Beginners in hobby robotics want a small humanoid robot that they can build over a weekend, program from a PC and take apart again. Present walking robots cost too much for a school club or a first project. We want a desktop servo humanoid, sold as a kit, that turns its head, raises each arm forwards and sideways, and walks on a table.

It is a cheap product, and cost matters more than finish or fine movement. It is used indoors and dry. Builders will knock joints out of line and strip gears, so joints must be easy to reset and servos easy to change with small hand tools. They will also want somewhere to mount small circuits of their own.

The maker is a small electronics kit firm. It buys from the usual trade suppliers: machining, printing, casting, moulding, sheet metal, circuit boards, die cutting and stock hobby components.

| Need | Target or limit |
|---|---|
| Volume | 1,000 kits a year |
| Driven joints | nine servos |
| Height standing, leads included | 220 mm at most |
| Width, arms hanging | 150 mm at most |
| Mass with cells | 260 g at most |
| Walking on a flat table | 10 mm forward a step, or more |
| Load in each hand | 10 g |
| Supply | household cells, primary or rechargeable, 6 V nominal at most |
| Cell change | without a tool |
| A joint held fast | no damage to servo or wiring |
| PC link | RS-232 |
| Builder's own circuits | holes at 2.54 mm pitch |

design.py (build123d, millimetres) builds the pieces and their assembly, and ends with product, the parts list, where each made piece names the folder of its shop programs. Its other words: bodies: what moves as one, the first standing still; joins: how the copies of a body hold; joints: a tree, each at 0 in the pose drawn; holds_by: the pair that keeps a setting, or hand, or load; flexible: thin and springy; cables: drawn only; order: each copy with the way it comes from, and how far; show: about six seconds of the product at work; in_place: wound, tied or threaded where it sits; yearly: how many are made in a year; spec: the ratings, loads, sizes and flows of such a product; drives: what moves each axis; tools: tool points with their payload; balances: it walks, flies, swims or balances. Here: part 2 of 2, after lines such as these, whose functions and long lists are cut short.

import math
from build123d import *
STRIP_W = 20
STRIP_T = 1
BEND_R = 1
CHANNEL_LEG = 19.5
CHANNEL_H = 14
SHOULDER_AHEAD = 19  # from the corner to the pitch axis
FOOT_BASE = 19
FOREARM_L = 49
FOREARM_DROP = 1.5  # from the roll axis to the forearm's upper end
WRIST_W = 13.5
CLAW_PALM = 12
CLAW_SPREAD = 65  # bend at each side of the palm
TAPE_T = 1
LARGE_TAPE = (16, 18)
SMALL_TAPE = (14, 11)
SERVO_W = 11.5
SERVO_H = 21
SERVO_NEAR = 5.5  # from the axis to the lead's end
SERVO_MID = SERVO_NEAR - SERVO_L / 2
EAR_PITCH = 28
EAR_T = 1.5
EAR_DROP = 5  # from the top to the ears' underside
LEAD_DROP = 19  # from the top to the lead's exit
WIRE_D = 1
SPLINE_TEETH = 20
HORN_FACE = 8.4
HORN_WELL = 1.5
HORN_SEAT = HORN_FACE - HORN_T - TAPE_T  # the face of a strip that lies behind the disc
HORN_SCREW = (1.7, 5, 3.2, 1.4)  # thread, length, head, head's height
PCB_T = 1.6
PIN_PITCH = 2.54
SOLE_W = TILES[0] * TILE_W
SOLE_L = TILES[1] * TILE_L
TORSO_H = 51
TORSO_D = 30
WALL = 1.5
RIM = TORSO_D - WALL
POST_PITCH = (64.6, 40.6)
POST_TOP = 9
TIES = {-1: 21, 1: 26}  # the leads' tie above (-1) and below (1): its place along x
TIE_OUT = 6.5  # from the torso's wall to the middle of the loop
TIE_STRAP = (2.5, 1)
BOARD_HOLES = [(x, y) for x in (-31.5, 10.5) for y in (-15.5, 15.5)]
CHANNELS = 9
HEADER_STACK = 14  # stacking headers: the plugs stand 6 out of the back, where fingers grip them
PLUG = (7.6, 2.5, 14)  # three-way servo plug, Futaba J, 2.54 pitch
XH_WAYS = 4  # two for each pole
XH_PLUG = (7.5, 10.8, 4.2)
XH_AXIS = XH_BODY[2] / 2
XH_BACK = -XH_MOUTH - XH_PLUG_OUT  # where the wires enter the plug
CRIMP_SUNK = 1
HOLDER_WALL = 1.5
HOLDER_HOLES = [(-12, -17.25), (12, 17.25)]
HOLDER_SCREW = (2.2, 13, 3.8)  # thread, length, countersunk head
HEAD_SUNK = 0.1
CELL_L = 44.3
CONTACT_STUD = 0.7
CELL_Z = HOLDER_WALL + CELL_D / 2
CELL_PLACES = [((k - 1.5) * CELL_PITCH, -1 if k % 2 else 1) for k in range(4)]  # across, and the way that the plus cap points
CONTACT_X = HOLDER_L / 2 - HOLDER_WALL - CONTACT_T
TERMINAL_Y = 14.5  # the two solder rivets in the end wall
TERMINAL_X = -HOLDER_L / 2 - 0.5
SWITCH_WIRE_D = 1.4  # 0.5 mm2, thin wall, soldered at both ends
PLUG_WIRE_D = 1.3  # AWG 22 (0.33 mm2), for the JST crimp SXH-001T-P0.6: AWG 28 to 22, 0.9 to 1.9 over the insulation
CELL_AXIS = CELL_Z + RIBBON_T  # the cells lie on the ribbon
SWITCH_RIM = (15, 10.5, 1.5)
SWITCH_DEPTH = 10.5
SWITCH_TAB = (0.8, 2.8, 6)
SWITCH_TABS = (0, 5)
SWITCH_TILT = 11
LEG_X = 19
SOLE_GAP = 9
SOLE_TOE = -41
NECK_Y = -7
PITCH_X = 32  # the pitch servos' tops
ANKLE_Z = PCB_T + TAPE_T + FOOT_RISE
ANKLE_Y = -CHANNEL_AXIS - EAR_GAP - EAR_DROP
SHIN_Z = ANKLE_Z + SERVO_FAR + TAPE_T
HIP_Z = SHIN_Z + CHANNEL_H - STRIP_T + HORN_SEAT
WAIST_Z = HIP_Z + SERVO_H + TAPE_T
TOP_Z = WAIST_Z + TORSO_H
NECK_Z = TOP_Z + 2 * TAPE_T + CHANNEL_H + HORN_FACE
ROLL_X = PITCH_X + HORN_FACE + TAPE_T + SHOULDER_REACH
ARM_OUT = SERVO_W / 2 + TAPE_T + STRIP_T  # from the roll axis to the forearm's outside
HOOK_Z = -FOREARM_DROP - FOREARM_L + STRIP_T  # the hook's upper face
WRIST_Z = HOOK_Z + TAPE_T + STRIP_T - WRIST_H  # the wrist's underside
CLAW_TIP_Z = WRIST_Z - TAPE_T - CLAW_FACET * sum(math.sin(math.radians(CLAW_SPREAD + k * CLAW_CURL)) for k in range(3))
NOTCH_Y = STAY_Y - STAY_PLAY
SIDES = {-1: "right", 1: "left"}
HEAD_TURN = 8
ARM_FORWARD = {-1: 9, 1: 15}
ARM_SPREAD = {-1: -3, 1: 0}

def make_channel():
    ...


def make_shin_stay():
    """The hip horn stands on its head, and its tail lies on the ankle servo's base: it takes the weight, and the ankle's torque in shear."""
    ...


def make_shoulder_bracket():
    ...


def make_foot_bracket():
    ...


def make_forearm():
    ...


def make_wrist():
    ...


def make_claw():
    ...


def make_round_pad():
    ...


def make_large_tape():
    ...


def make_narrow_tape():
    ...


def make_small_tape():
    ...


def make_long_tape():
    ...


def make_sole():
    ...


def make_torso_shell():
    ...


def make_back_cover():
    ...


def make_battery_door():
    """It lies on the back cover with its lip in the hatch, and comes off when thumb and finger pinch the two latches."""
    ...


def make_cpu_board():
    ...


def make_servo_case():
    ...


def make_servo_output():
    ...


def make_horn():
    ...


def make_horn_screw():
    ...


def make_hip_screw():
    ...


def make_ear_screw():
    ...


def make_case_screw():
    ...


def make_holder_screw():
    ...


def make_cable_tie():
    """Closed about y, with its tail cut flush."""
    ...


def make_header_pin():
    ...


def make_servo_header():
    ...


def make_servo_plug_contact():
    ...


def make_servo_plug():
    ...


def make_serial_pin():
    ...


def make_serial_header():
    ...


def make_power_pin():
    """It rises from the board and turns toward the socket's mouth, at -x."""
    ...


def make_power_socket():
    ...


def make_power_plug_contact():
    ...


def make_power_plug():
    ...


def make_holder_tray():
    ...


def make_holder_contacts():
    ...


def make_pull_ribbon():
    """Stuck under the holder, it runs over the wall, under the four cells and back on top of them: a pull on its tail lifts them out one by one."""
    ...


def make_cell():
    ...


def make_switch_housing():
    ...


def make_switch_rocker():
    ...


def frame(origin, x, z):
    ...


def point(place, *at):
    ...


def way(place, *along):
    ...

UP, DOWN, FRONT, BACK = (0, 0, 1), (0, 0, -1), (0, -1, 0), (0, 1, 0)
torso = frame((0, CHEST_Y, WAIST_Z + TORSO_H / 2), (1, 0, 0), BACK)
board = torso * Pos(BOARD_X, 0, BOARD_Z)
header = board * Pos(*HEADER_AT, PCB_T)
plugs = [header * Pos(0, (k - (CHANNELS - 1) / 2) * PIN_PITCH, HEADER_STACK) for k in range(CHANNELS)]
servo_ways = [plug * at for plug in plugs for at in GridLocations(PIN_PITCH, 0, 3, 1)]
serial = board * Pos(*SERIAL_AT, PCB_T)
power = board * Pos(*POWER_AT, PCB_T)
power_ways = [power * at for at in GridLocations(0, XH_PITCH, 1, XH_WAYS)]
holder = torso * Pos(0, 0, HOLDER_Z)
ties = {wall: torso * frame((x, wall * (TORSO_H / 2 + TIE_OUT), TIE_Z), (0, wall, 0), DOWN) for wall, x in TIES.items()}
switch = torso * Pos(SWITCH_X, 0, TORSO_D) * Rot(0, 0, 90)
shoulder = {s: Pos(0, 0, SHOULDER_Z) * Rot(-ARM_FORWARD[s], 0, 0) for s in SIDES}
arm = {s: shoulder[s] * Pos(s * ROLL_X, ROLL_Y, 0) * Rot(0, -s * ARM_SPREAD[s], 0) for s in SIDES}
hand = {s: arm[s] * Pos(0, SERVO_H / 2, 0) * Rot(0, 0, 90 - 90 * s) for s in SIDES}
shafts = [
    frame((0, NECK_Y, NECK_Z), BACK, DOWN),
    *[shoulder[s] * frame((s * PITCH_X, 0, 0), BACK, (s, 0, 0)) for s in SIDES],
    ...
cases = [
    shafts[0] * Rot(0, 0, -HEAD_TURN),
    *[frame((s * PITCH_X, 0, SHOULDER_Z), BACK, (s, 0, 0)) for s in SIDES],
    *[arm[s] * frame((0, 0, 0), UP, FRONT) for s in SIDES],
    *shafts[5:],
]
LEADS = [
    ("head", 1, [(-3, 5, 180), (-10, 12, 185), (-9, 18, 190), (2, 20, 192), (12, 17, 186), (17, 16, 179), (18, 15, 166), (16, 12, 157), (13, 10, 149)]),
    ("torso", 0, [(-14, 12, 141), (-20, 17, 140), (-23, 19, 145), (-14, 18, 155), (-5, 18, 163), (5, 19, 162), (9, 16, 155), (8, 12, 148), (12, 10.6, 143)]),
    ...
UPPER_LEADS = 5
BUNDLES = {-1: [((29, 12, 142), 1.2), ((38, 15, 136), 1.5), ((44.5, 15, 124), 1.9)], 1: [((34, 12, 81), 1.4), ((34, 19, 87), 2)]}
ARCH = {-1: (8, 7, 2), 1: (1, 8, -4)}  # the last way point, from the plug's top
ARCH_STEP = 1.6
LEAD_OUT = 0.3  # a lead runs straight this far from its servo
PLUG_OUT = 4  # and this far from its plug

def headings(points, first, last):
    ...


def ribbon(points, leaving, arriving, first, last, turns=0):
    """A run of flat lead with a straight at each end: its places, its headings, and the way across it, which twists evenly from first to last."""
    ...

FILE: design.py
def servo_lead(row, body, moving, route, turns=0):
    """The three wires of a flat lead, from the servo's exit through its tie to its plug: pulse, supply and ground."""
    case, outward = cases[row], (1, 0, 0)
    wall, layer = (-1, row) if row < UPPER_LEADS else (1, CHANNELS - 1 - row)
    upright = (0, 0, -wall)
    start = [point(case, SERVO_NEAR - WIRE_D + out, 0, -LEAD_DROP) for out in (0, WIRE_D + LEAD_OUT)]
    tied = [point(torso, TIES[wall] + s * TIE_STRAP[0] / 2, wall * (TORSO_H / 2 + TIE_OUT), TORSO_D + (layer + 0.6) * WIRE_D) for s in SIDES]
    bundle = [(x, y + layer * step, z) for (x, y, z), step in BUNDLES[wall]]
    arch = Vector(*point(plugs[row], 0, 0, PLUG[2])) + Vector(*ARCH[wall]) + Vector(0, layer * ARCH_STEP, 0)
    end = [point(plugs[row], 0, 0, PLUG[2] - CRIMP_SUNK + out) for out in (PLUG_OUT, 0)]
    run = ribbon([*start, *route, *tied], way(case, 1, 0, 0), outward, way(case, 0, 1, 0), upright, turns) + ribbon([*tied, *bundle, arch, *end], outward, FRONT, upright, outward)[2:]
    pitches = [WIRE_D] * (len(run) - 2) + [(WIRE_D + PIN_PITCH) / 2, PIN_PITCH]
    bodies = [body] * (2 + moving) + ["torso"] * len(run)
    return [
        {"d": WIRE_D, "finish": f"{colour} plastic", "through": [[on, list(p + side * pitch * n), list(ahead)] for on, (p, ahead, side), pitch in zip(bodies, run, pitches)]}
        for n, colour in ((-1, "white"), (0, "red"), (1, "black"))
    ]


def supply_wire(colour, start, leaving, route, end, arriving, d=PLUG_WIRE_D):
    points = [Vector(*p) for p in (start, *[point(torso, *p) for p in route], end)]
    return {"d": d, "finish": f"{colour} plastic", "through": [["torso", list(p), list(ahead)] for p, ahead in zip(points, headings(points, leaving, arriving))]}


terminals = {s: point(holder, TERMINAL_X, s * TERMINAL_Y, CELL_Z) for s in SIDES}
switch_tabs = [point(switch, x, 0, -SWITCH_DEPTH - SWITCH_TAB[2]) for x in SWITCH_TABS]
plug_ways = [point(place, XH_BACK + CRIMP_SUNK, 0, XH_AXIS) for place in power_ways]

if __name__ == "__main__":
    servo_case, servo_output, horn, horn_screw, case_screw = make_servo_case(), make_servo_output(), make_horn(), make_horn_screw(), make_case_screw()
    channel, shin_stay, shoulder_bracket, foot_bracket, sole = make_channel(), make_shin_stay(), make_shoulder_bracket(), make_foot_bracket(), make_sole()
    forearm, wrist, claw, hip_screw, ear_screw = make_forearm(), make_wrist(), make_claw(), make_hip_screw(), make_ear_screw()
    round_pad, large_tape, narrow_tape, small_tape, long_tape = make_round_pad(), make_large_tape(), make_narrow_tape(), make_small_tape(), make_long_tape()
    servo_plug, plug_contact, header_pin, serial_pin = make_servo_plug(), make_servo_plug_contact(), make_header_pin(), make_serial_pin()
    power_pin, power_contact, cell, holder_screw, cable_tie = make_power_pin(), make_power_plug_contact(), make_cell(), make_holder_screw(), make_cable_tie()
    assembly = Compound(children=[
        torso * make_torso_shell(),  # Torso shell-1
        torso * Pos(0, 0, RIM) * make_back_cover(),  # Back cover-1
        torso * Pos(0, 0, TORSO_D) * make_battery_door(),  # Battery door-1
        *[place * cable_tie for place in ties.values()],  # Cable tie
        board * make_cpu_board(),  # CPU board-1
        header * make_servo_header(),  # Servo header-1
        *[place * Pos(0, 0, -HEADER_STACK) * header_pin for place in servo_ways],  # Header pin
        serial * make_serial_header(),  # Serial header-1
        *[serial * at * serial_pin for at in GridLocations(PIN_PITCH, 0, 3, 1)],  # Serial pin
        power * make_power_socket(),  # Power socket-1
        *[place * power_pin for place in power_ways],  # Power pin
        power * make_power_plug(),  # Power plug-1
        *[place * power_contact for place in power_ways],  # Power plug contact
        *[place * servo_plug for place in plugs],  # Servo plug
        *[place * plug_contact for place in servo_ways],  # Servo plug contact
        *[board * Pos(*at, PCB_T) * case_screw for at in BOARD_HOLES],  # Case screw
        *[torso * Pos(0, 0, POST_TOP + WALL) * at * case_screw for at in GridLocations(*POST_PITCH, 2, 2)],  # Case screw
        holder * make_holder_tray(),  # Holder tray-1
        holder * make_holder_contacts(),  # Holder contacts-1
        holder * make_pull_ribbon(),  # Pull ribbon-1
        *[holder * Pos(*at, HOLDER_WALL - HEAD_SUNK) * holder_screw for at in HOLDER_HOLES],  # Holder screw
        *[holder * Pos(to * (CONTACT_X - CONTACT_STUD - CELL_L), y, CELL_AXIS) * Rot(0, 90 * to, 0) * cell for y, to in CELL_PLACES],  # Cell
        switch * make_switch_housing(),  # Switch housing-1
        switch * Pos(0, 0, SWITCH_RIM[2] / 2) * Rot(0, SWITCH_TILT, 0) * make_switch_rocker(),  # Switch rocker-1
        *[place * servo_case for place in cases],  # Servo case
        *[place * servo_output for place in shafts],  # Servo output
        *[place * horn for place in shafts],  # Horn
        *[place * Pos(0, 0, HORN_FACE - HORN_WELL) * horn_screw for place in shafts[:5] + shafts[7:]],  # Horn screw
        *[place * Pos(0, 0, HORN_FACE - HORN_WELL) * hip_screw for place in shafts[5:7]],  # Hip screw
        *[place * Pos(SERVO_MID + EAR_PITCH / 2, 0, EAR_T - EAR_DROP) * ear_screw for place in cases[5:7]],  # Ear screw
        *[place * Pos(0, 0, HORN_FACE) * round_pad for place in shafts[:3]],  # Round pad
        *[place * Pos(0, 0, HORN_SEAT) * round_pad for place in shafts[3:]],  # Round pad
        *[place * Pos(0, 0, HORN_FACE) * round_pad for place in shafts[5:7]],  # Round pad
        frame((0, NECK_Y, TOP_Z + TAPE_T), FRONT, UP) * channel,  # Channel-1
        *[frame((s * LEG_X, 0, SHIN_Z), FRONT, UP) * channel for s in SIDES],  # Channel
        *[place * Pos(0, 0, HORN_FACE + TAPE_T) * shin_stay for place in shafts[5:7]],  # Shin stay
        *[shoulder[s] * frame((s * ROLL_X, -SHOULDER_AHEAD, 0), (-s, 0, 0), BACK) * shoulder_bracket for s in SIDES],  # Shoulder bracket
        *[hand[s] * frame((ARM_OUT, 0, -FOREARM_DROP), DOWN, (-1, 0, 0)) * forearm for s in SIDES],  # Forearm
        *[hand[s] * frame((ARM_OUT, 0, WRIST_Z), DOWN, (-1, 0, 0)) * wrist for s in SIDES],  # Wrist
        *[hand[s] * frame((ARM_OUT - (WRIST_W + CLAW_PALM) / 2, 0, WRIST_Z - TAPE_T), (1, 0, 0), DOWN) * Rot(0, CLAW_SPREAD, 0) * claw for s in SIDES],  # Claw
        *[frame((s * LEG_X, ANKLE_Y - HORN_SEAT, ANKLE_Z), DOWN, BACK) * foot_bracket for s in SIDES],  # Foot bracket
        *[Pos(s * (SOLE_GAP + SOLE_W) / 2, SOLE_TOE + SOLE_L / 2) * sole for s in SIDES],  # Sole
        frame((0, NECK_Y + NOTCH_Y - LARGE_TAPE[0] / 2, TOP_Z), FRONT, UP) * large_tape,  # Large tape-1
        *[frame((s * (PITCH_X - SERVO_H / 2), SERVO_MID, TOP_Z), FRONT, UP) * large_tape for s in SIDES],  # Large tape
        *[frame((s * LEG_X, ANKLE_Y - HORN_SEAT + (FOOT_BASE + BEND_R + STRIP_T) / 2, PCB_T), FRONT, UP) * large_tape for s in SIDES],  # Large tape
        *[hand[s] * frame((SERVO_W / 2, 0, -FOREARM_DROP - LARGE_TAPE[0] / 2), DOWN, (1, 0, 0)) * large_tape for s in SIDES],  # Large tape
        *[hand[s] * Pos(ARM_OUT - WRIST_W / 2, 0, HOOK_Z) * narrow_tape for s in SIDES],  # Narrow tape
        *[hand[s] * Pos(ARM_OUT - WRIST_W / 2, 0, WRIST_Z - TAPE_T) * narrow_tape for s in SIDES],  # Narrow tape
        *[frame((s * LEG_X, SERVO_MID, WAIST_Z - TAPE_T), FRONT, UP) * long_tape for s in SIDES],  # Long tape
        *[place * Pos(SERVO_MID, 0, -SERVO_H - TAPE_T) * long_tape for place in cases[7:]],  # Long tape
        *[frame((s * LEG_X, ANKLE_Y + SERVO_H - SMALL_TAPE[0] / 2, SHIN_Z - TAPE_T), FRONT, UP) * small_tape for s in SIDES],  # Small tape
    ])

SERVO = "micro servo 8 g, 23 x 11.5 x 21, analogue, plastic gears, 4.8 to 6 V, 180 deg, 0.127 N m"
HOLDER = "battery holder 4 x AAA, 52 x 47.5 x 12, leads, 6 V"
SWITCH = "miniature snap-in rocker switch KCD11, on-off, 6 A to 125 V, 3 A at 250 V"
HEADER = "stacking pin header 3x9, 2.54 mm pitch, 14 mm stack, 3 A a pin"
SERVO_PLUG = "servo lead plug Futaba J, keyed, 3-way, 2.54 mm pitch, 3 A"
SERIAL_HEADER = "stacking pin header 1x3, 2.54 mm pitch, 14 mm stack"
POWER_SOCKET = "JST XH socket S4B-XH-A, 4-way, 3 A a way"
POWER_PLUG = "JST XH plug XHP-4 with crimps SXH-001T-P0.6, 4-way, 3 A a way on AWG 22"
STALL_TORQUE = 0.127  # at 6 V, which freshly charged cells come near
RATED_TORQUE = 0.068  # two thirds of the stall at 4.8 V; a step asks 0.06 of the ankle, and at the 3.9 V of its peak two thirds are only 0.055
SERVO_SPEED = 500  # unloaded
STALL_AMPS = 0.65
VOLTS = 4.8  # four nickel-metal hydride cells
YAW_RANGE, PITCH_RANGE, ROLL_IN, ROLL_OUT, LEG_RANGE = 80, 80, 10, 90, 25
ROLL_CENTRE = 2 * 360 / SPLINE_TEETH  # a roll servo is at its centre with the arm two teeth out, and works from -46 to 54 of its 90 each way
FITTING_ANGLES = [HEAD_TURN, *ARM_FORWARD.values(), *[spread - ROLL_CENTRE for spread in ARM_SPREAD.values()], 0, 0, 0, 0]
PAYLOAD = 0.01
TIP_OVER, PUSH_OFF, LEAN, SWIVEL, ARMS_OUT = 8, 18, 11, 20, 15  # the gait, in degrees
AXES = ["neck", *[f"{side} {joint}" for joint in ("shoulder pitch", "shoulder roll", "hip", "ankle") for side in SIDES.values()]]
STRIP = {"material": "aluminium 5052-H32", "finish": "aluminium"}
FOAM = {"material": "foam", "finish": "black foam"}
ABS = {"material": "ABS", "finish": "#b4b2ab plastic"}


def copies(piece, *numbers):
    return [f"{piece}-{n}" for n in numbers]


SHAFT_SCREWS = [*copies("Horn screw", 1, 2, 3, 4, 5), *copies("Hip screw", 1, 2), *copies("Horn screw", 6, 7)]


def driven(n):
    """What turns with the output of servo n."""
    return [f"Servo output-{n}", f"Horn-{n}", SHAFT_SCREWS[n - 1], f"Round pad-{n}"]


def stuck(tape_copy, *others):
    return [[tape_copy, other, "glue"] for other in others]


def put(names, direction=None, travel=30):
    step = {"put": [names] if isinstance(names, str) else names}
    return {**step, "from": list(direction), "travel": travel} if direction else step


def servo(n):
    return [f"Servo case-{n}", f"Servo output-{n}"]


def horn_steps(n, horn=None):
    """A horn, or the group that holds it, is pushed on servo n while the board holds that at its fitting angle, and is screwed tight."""
    out = way(shafts[n - 1], 0, 0, 1)
    return [{**put(horn or f"Horn-{n}", out, 80), "servo_from_centre": FITTING_ANGLES[n - 1]}, put(SHAFT_SCREWS[n - 1], out)]


def limb_bodies(n, side):
    return {
        f"{side} shoulder": [*driven(1 + n), f"Shoulder bracket-{n}", *driven(3 + n)],
        f"{side} arm": [f"Servo case-{3 + n}", f"Forearm-{n}", f"Wrist-{n}", f"Claw-{n}", f"Large tape-{5 + n}", *copies("Narrow tape", n, 2 + n)],
        f"{side} shin": [*driven(5 + n), f"Channel-{1 + n}", f"Small tape-{n}", f"Round pad-{9 + n}", f"Shin stay-{n}", f"Long tape-{2 + n}", f"Servo case-{7 + n}"],
        f"{side} foot": [*driven(7 + n), f"Foot bracket-{n}", f"Large tape-{3 + n}", f"Sole-{n}"],
    }


def limb_joins(n):
    return [
        *stuck(f"Large tape-{1 + n}", "Torso shell-1", f"Servo case-{1 + n}"),
        *stuck(f"Round pad-{1 + n}", f"Horn-{1 + n}", f"Shoulder bracket-{n}"),
        *stuck(f"Round pad-{3 + n}", f"Horn-{3 + n}", f"Shoulder bracket-{n}"),
        *stuck(f"Large tape-{5 + n}", f"Servo case-{3 + n}", f"Forearm-{n}"),
        *stuck(f"Narrow tape-{n}", f"Forearm-{n}", f"Wrist-{n}"),
        *stuck(f"Narrow tape-{2 + n}", f"Wrist-{n}", f"Claw-{n}"),
        *stuck(f"Long tape-{n}", "Torso shell-1", f"Servo case-{5 + n}"),
        *stuck(f"Round pad-{5 + n}", f"Horn-{5 + n}", f"Channel-{1 + n}"),
        *stuck(f"Small tape-{n}", f"Channel-{1 + n}", f"Servo case-{7 + n}"),
        *stuck(f"Round pad-{9 + n}", f"Horn-{5 + n}", f"Shin stay-{n}"),
        *stuck(f"Long tape-{2 + n}", f"Shin stay-{n}", f"Servo case-{7 + n}"),
        *stuck(f"Round pad-{7 + n}", f"Horn-{7 + n}", f"Foot bracket-{n}"),
        *stuck(f"Large tape-{3 + n}", f"Foot bracket-{n}", f"Sole-{n}"),
    ]


def limb_joints(n, s, side):
    return [
        {"name": f"{side} shoulder pitch", "type": "hinge", "on": "torso", "moves": f"{side} shoulder", "at": point(shafts[n], 0, 0, 0), "axis": [-1, 0, 0], "range": [-PITCH_RANGE - ARM_FORWARD[s], PITCH_RANGE - ARM_FORWARD[s]]},
        {"name": f"{side} shoulder roll", "type": "hinge", "on": f"{side} shoulder", "moves": f"{side} arm", "at": point(arm[s], 0, 0, 0), "axis": way(arm[s], 0, -s, 0), "range": [-ROLL_IN - ARM_SPREAD[s], ROLL_OUT - ARM_SPREAD[s]]},
        # The hips reach their range together, as in walking. The controller keeps the feet within 6 degrees of toe-in and 25 of toe-out
        # to each other, which leaves 2 mm between the soles; here each hip has its whole range by itself
        {"name": f"{side} hip", "type": "hinge", "on": "torso", "moves": f"{side} shin", "at": [s * LEG_X, 0, HIP_Z], "axis": [0, 0, 1], "range": [-LEG_RANGE, LEG_RANGE]},
        {"name": f"{side} ankle", "type": "hinge", "on": f"{side} shin", "moves": f"{side} foot", "at": [s * LEG_X, ANKLE_Y, ANKLE_Z], "axis": [0, 1, 0], "range": [-LEG_RANGE, LEG_RANGE]},
    ]


def leg_steps(n, side):
    under_top = [[0, 0, -CHANNEL_H / 4], [0, 2 * CHANNEL_LEG, 0]]
    return [
        put(f"Long tape-{n}", DOWN),
        put(servo(5 + n), DOWN),
        put(f"Ear screw-{n}", DOWN),
        {"group": f"{side} shin", "steps": [put(f"Channel-{1 + n}"), {"put": [f"Round pad-{5 + n}"], "path": under_top}, {"put": [f"Horn-{5 + n}"], "path": under_top}]},
        *horn_steps(5 + n, f"@{side} shin"),
        {"put": [f"Round pad-{9 + n}"], "path": under_top},
        {"put": [f"Shin stay-{n}"], "path": under_top},
        put(f"Small tape-{n}", DOWN),
        put(f"Long tape-{2 + n}", FRONT),
        {"put": servo(7 + n), "path": [[0, -TAPE_T, -TAPE_T], [0, -2 * SERVO_H, 0]]},
        {"group": f"{side} foot", "steps": [put(f"Sole-{n}"), put(f"Large tape-{3 + n}", UP), put(f"Foot bracket-{n}", UP), put(f"Round pad-{7 + n}", FRONT), put(f"Horn-{7 + n}", FRONT)]},
        *horn_steps(7 + n, f"@{side} foot"),
    ]


def arm_steps(n, s, side):
    ahead, outward, up, down = way(arm[s], *FRONT), way(hand[s], 1, 0, 0), way(hand[s], *UP), way(hand[s], *DOWN)
    return [
        put(f"Large tape-{1 + n}", UP),
        {"group": f"{side} pitch servo", "steps": [put(servo(1 + n)), *horn_steps(1 + n)]},
        put(f"@{side} pitch servo", UP),
        put(f"Round pad-{1 + n}", (s, 0, 0)),
        {"group": f"{side} hand", "steps": [
            put(f"Forearm-{n}"),
            put(f"Narrow tape-{n}", up, FOREARM_L + 10),
            {"put": [f"Wrist-{n}"], "path": [way(hand[s], 0, 0, TAPE_T / 2), way(arm[s], 0, -2 * STRIP_W, 0)]},
            put(f"Narrow tape-{2 + n}", down),
            put(f"Claw-{n}", down),
        ]},
        {"group": f"{side} shoulder", "steps": [put(f"Shoulder bracket-{n}"), put(f"Round pad-{3 + n}", ahead), put(f"Horn-{3 + n}", ahead)]},
        {"group": f"{side} arm", "steps": [put(servo(3 + n)), put(f"Large tape-{5 + n}", outward), put(f"@{side} hand", outward), *horn_steps(3 + n, f"@{side} shoulder")]},
        put(f"@{side} arm", (s, 0, 0), 40),
    ]


def pose(seconds, neck=0, pitch=(0, 0), roll=(0, 0), hip=(0, 0), ankle=(0, 0)):
    return {"move": dict(zip(AXES, (neck, *pitch, *roll, *hip, *ankle))), "seconds": seconds}


def stride(stance, hips_from, hips_to):
    """The free foot's outer edge pushes the body over the standing sole and lifts; both hips swivel, and the foot is set down."""
    push = tuple(-stance * (TIP_OVER if s == stance else PUSH_OFF) for s in SIDES)
    lean = (-stance * LEAN,) * 2
    before, after = ({"neck": hips, "pitch": (hips, -hips), "roll": (ARMS_OUT,) * 2, "hip": (hips,) * 2} for hips in (hips_from, hips_to))
    return [pose(0.4, ankle=push, **before), pose(0.3, ankle=lean, **before), pose(0.45, ankle=lean, **after), pose(0.3, **after)]


SOCKETS = {"Servo header-1": copies("Header pin", *range(1, 3 * CHANNELS + 1)), "Serial header-1": copies("Serial pin", 1, 2, 3), "Power socket-1": copies("Power pin", *range(1, XH_WAYS + 1))}
SERVO_CONTACTS = copies("Servo plug contact", *range(1, 3 * CHANNELS + 1))
POWER_CONTACTS = copies("Power plug contact", *range(1, XH_WAYS + 1))
LIMBS = [(n, s, side) for n, (s, side) in enumerate(SIDES.items(), 1)]

product = {
    "name": "Petit Robo nine-servo humanoid",
    "yearly": 1000,
    "balances": True,
    "pieces": {
        "Torso shell": {"folder": "torso_shell", **ABS},
        "Back cover": {"folder": "back_cover", **ABS},
        "Battery door": {"folder": "battery_door", **ABS},
        "Channel": {"folder": "channel", **STRIP},
        "Shin stay": {"folder": "shin_stay", **STRIP},
        "Shoulder bracket": {"folder": "shoulder_bracket", **STRIP},
        "Forearm": {"folder": "forearm", **STRIP},
        "Wrist": {"folder": "wrist", **STRIP},
        "Claw": {"folder": "claw", **STRIP},
        "Foot bracket": {"folder": "foot_bracket", **STRIP},
        "Round pad": {"folder": "round_pad", **FOAM},
        "Large tape": {"folder": "large_tape", **FOAM},
        "Narrow tape": {"folder": "narrow_tape", **FOAM},
        "Small tape": {"folder": "small_tape", **FOAM},
        "Long tape": {"folder": "long_tape", **FOAM},
        "Sole": {"folder": "sole", "material": "FR4", "finish": "green mask"},
        "CPU board": {"folder": "cpu_board", "material": "FR4", "finish": "green mask"},
        "Servo case": {"bought": SERVO, "material": "ABS", "finish": "black plastic", "grams": 7.8},
        "Servo output": {"bought": SERVO, "material": "PA6", "finish": "white plastic", "grams": 0.2},
        "Horn": {"bought": "round servo horn 20 mm, 20-tooth spline", "material": "PA6", "finish": "#d6d7dc plastic", "grams": 0.5},
        "Horn screw": {"bought": "TAPPING 1.7x5", "finish": "blackened steel"},
        "Hip screw": {
            "bought": "socket cap tapping screw 1.7 x 5, key 1.5", "material": "cold-heading steel C10C", "finish": "blackened steel", "grams": 0.14,
            "threads": [{"male": True, "d": HORN_SCREW[0], "pitch": -0.6, "from": [0, 0, 0], "to": [0, 0, -HORN_SCREW[1]]}],
        },
        "Ear screw": {"bought": "TAPPING 1.7x5", "finish": "blackened steel"},
        "Case screw": {"bought": "TAPPING 2.2x6.5"},
        "Holder screw": {
            "bought": "countersunk tapping screw ISO 7050 ST2.2 x 13", "material": "cold-heading steel C10C", "finish": "zinc steel", "grams": 0.35,
            "threads": [{"male": True, "d": HOLDER_SCREW[0], "pitch": -1, "from": [0, 0, (HOLDER_SCREW[0] - HOLDER_SCREW[2]) / 2], "to": [0, 0, -HOLDER_SCREW[1]]}],
        },
        "Cable tie": {"bought": "cable tie 2.5 x 100, nylon, 80 N", "material": "PA6", "finish": "black plastic", "grams": 0.15, "flexible": True},
        "Servo header": {"bought": HEADER, "material": "PBT-GF30", "finish": "black plastic", "grams": 3.2},
        "Header pin": {"bought": HEADER, "material": "brass", "finish": "gold", "grams": 0.08},
        "Servo plug": {"bought": SERVO_PLUG, "material": "PA6", "finish": "black plastic", "grams": 0.2},
        "Servo plug contact": {"bought": SERVO_PLUG, "material": "phosphor bronze", "finish": "tin", "grams": 0.07},
        "Serial header": {"bought": SERIAL_HEADER, "material": "PBT-GF30", "finish": "black plastic", "grams": 0.35},
        "Serial pin": {"bought": SERIAL_HEADER, "material": "brass", "finish": "gold", "grams": 0.08},
        "Power socket": {"bought": POWER_SOCKET, "material": "PA6", "finish": "white plastic", "grams": 0.35},
        "Power pin": {"bought": POWER_SOCKET, "material": "brass", "finish": "tin", "grams": 0.05},
        "Power plug": {"bought": POWER_PLUG, "material": "PA6", "finish": "white plastic", "grams": 0.25},
        "Power plug contact": {"bought": POWER_PLUG, "material": "phosphor bronze", "finish": "tin", "grams": 0.05},
        "Holder tray": {"bought": HOLDER, "material": "ABS", "finish": "black plastic", "grams": 8.6},
        "Holder contacts": {"bought": HOLDER, "material": "spring steel, nickel plated", "finish": "nickel", "grams": 1.5, "flexible": True},
        "Pull ribbon": {"bought": "battery pull ribbon 6 x 0.1, woven polyester, one end self-adhesive", "material": "fabric", "finish": "black fabric", "grams": 0.06, "flexible": True},
        "Cell": {"bought": "rechargeable cell AAA (HR03), nickel-metal hydride, 1.2 V", "material": "cold-heading steel C10C", "finish": "black plastic", "grams": 12},
        "Switch housing": {"bought": SWITCH, "material": "PA6", "finish": "black plastic", "grams": 1.4},
        "Switch rocker": {"bought": SWITCH, "material": "PA6", "finish": "black plastic", "grams": 0.5},
    },
    "bodies": {
        "torso": ["Torso shell-1"],
        "head": ["Servo case-1"],  # the output stands still on the neck channel, and the case turns
        **{name: parts for n, s, side in LIMBS for name, parts in limb_bodies(n, side).items()},
        "rocker": ["Switch rocker-1"],
    },
    "joins": [
        # Every glue join is a face of self-adhesive tape, which is peeled off to change a servo
        *stuck("Large tape-1", "Torso shell-1", "Channel-1"),
        *stuck("Round pad-1", "Channel-1", "Horn-1"),
        *[join for n, s, side in LIMBS for join in limb_joins(n)],
        *[[pin, "CPU board-1", "solder"] for pins in SOCKETS.values() for pin in pins],
        *[["Serial header-1", pin, "press"] for pin in SOCKETS["Serial header-1"]],
        *[[contact, pin, "press"] for contact, pin in zip(SERVO_CONTACTS + POWER_CONTACTS, SOCKETS["Servo header-1"] + SOCKETS["Power socket-1"])],
        *[[name, "Holder tray-1", "snap"] for name in copies("Cell", 1, 2, 3, 4)],
        ["Pull ribbon-1", "Holder tray-1", "glue"],
        ["Switch housing-1", "Back cover-1", "snap"],
        ["Battery door-1", "Back cover-1", "snap"],
        *[[name, "Back cover-1", "tie"] for name in copies("Cable tie", 1, 2)],
    ],
    "joints": [
        {"name": "neck", "type": "hinge", "on": "torso", "moves": "head", "at": [0, NECK_Y, NECK_Z], "axis": [0, 0, 1], "range": [-YAW_RANGE - HEAD_TURN, YAW_RANGE - HEAD_TURN]},
        *[joint for limb in LIMBS for joint in limb_joints(*limb)],
        {"name": "power switch", "type": "hinge", "on": "torso", "moves": "rocker", "at": point(switch, 0, 0, SWITCH_RIM[2] / 2), "axis": way(switch, 0, -1, 0), "range": [0, 2 * SWITCH_TILT], "holds_by": ["Switch rocker-1", "Switch housing-1"]},
    ],
    "drives": [{"joint": name, "by": servo(n), "rated": RATED_TORQUE, "peak": STALL_TORQUE, "speed": SERVO_SPEED, "brake": False} for n, name in enumerate(AXES, 1)],
    "tools": [{"on": f"Claw-{n}", "at": point(hand[s], 0, 0, CLAW_TIP_Z + 2 * STRIP_T), "payload_kg": PAYLOAD} for n, s, side in LIMBS],
    # Servo rail: four rechargeable AAA cells, nickel-metal hydride, 4.8 V. A servo draws 0.65 A at stall, and nine would draw 5.9 A from a stiff
    #   supply: the switch and its wire (0.5 mm2), plug J1 (two 3 A ways a pole, each on AWG 22), Q1, Q2 and the copper bear that. The cells give less.
    #   Nickel-metal hydride (0.45 ohm in the loop) holds 4.35 V in walking (1 A), 3.9 V in a step's peak (2 A) and 3.1 V with nine stalled (3.8 A).
    #   Alkaline cells (1.05 to 1.45 ohm), which the set rules out, would fall with nine stalled to 2.6 or 2.1 V when fresh, 2 V when half used and 1.5 V when spent.
    #   The red wire runs from the holder through the rocker switch to J1, the black ones straight to J1; resettable fuse F1, P-channel FETs Q1 and Q2
    #   and shunt R15 feed the middle pins of header J2. Q1 passes no current if the cells are reversed. F1 trips only on a short.
    #   The rocker switch is the stop: it cuts every drive, and the joints go slack. Its wires lie in loops, so that the cover can be lifted for service.
    # Stall guard: amplifier U6 gives controller U1 the rail's current, at 0.5 V an ampere. At rest on both feet the servos take 0.25 A at most, and one
    #   that is stalled takes 0.4 to 0.6. U1 reads it at rest and in a short pause after each stride or gesture; after 2 s over 0.35 A it stops the pulses
    #   and opens Q2 until it is switched on anew. Q2 is open in reset too; U1 closes it and starts the servos one after another.
    # Logic rail: 3.3 V, 30 mA, from regulator U3, for U1, U6, RS-232 shifter U2 and motion memory U4. Step-up converter U5 takes the cells ahead of Q2
    #   and holds U3's input at 4.3 V or more. It runs from its own output, and so works on with the cells at 1.5 V (0.12 A, 67% duty).
    #   The PC's serial lead, a loose part of the set, goes on header J3 through its keyed slot in the cover; ground is its middle pin.
    # Each servo holds its own driver and potentiometer, and has no brake. Its lead (white pulse, red supply, black ground) ends in a keyed plug
    #   on one row of J2. From the top: neck, then right and left of shoulder pitch, shoulder roll, hip and ankle.
    "cables": [
        *[wire for row, lead in enumerate(LEADS) for wire in servo_lead(row, *lead)],
        supply_wire("red", terminals[1], (-1, 0, 0), [(-33, 14.5, 18), (-34.5, 15, 9), (-33.5, 10, 4), (-31.5, 5.5, 8)], switch_tabs[1], BACK, SWITCH_WIRE_D),
        supply_wire("red", switch_tabs[0], FRONT, [(-32.5, -1.5, 8), (-29.5, -7, 3.2), (-20, -10, 3), (-11, -7.5, 3), (-9, 0, 3), (-14, 4, 3), (-24, 3.8, 2.8), (-28.5, 3.8, 7)], plug_ways[3], (1, 0, 0)),
        supply_wire("red", switch_tabs[0], FRONT, [(-30.5, -1, 8), (-27.5, -5, 3.2), (-20, -8, 3), (-13, -6.5, 3), (-11.5, -1.5, 3), (-16, 1.5, 3), (-24, 1.3, 2.8), (-28.5, 1.3, 7)], plug_ways[2], (1, 0, 0)),
        supply_wire("black", terminals[-1], (-1, 0, 0), [(-33, -14, 19), (-34, -10, 12), (-29, -3.2, 11)], plug_ways[1], (1, 0, 0)),
        supply_wire("black", terminals[-1], (-1, 0, 0), [(-31.5, -14.5, 18.5), (-31.5, -11.5, 12.5), (-28.5, -5.5, 11)], plug_ways[0], (1, 0, 0)),
    ],
    "order": [
        put("Torso shell-1"),
        {"group": "board", "steps": [put("CPU board-1"), *[put([body, *pins], BACK, 15) for body, pins in SOCKETS.items()]]},
        put("@board", BACK, 40),
        put(copies("Case screw", 1, 2, 3, 4), BACK),
        {"put": ["Power plug-1", *POWER_CONTACTS], "path": [[-XH_PLUG[0], 0, 0], [0, TORSO_D, 0]]},
        {"group": "holder", "steps": [put(["Holder tray-1", "Holder contacts-1"]), {"put": ["Pull ribbon-1"], "in_place": "wound"}]},
        put("@holder", BACK),
        put(copies("Holder screw", 1, 2), BACK),
        {"group": "back", "steps": [put("Back cover-1"), put(["Switch housing-1", "Switch rocker-1"], BACK)]},
        put("@back", BACK, 40),
        put(copies("Case screw", 5, 6, 7, 8), BACK),
        put(copies("Cell", 1, 2, 3, 4), BACK),  # on the ribbon, whose tail is then laid over them
        put("Battery door-1", BACK),
        # The nine servos are plugged in while they lie loose, the hips' plugs first passing the windows of their posts, and the board is switched on:
        # it holds each at its fitting angle while the horn goes on. Half a tooth of the spline, 9 degrees at most, is left to trim in software,
        # within the 10 that neck and shoulder pitch have to spare, the 36 of shoulder roll and the 65 of the legs
        *[put([f"Servo plug-{k + 1}", *SERVO_CONTACTS[3 * k:3 * k + 3]], BACK) for k in range(CHANNELS)],
        *[step for n, s, side in LIMBS for step in leg_steps(n, side)],
        {"group": "neck", "steps": [put("Channel-1"), put("Round pad-1", UP), put("Horn-1", UP)]},
        {"group": "head", "steps": [put(servo(1)), *horn_steps(1, "@neck")]},  # the driver passes through both legs of the channel
        put("Large tape-1", UP),
        put("@head", UP),
        *[step for limb in LIMBS for step in arm_steps(*limb)],
        {"put": copies("Cable tie", 1, 2), "in_place": "tied"},
    ],
    "show": [
        *stride(-1, 0, SWIVEL),
        *stride(1, SWIVEL, -SWIVEL),
        *stride(-1, -SWIVEL, 0),
        pose(0.6, neck=-60, pitch=(65, 0), roll=(10, 80)),
        pose(0.7, neck=50, pitch=(0, 60), roll=(80, 10)),
        pose(0.5, pitch=(60, 55), roll=(60, 60)),
        pose(0.5),
    ],
    "spec": {"grams": 240, "volts": VOLTS},
}
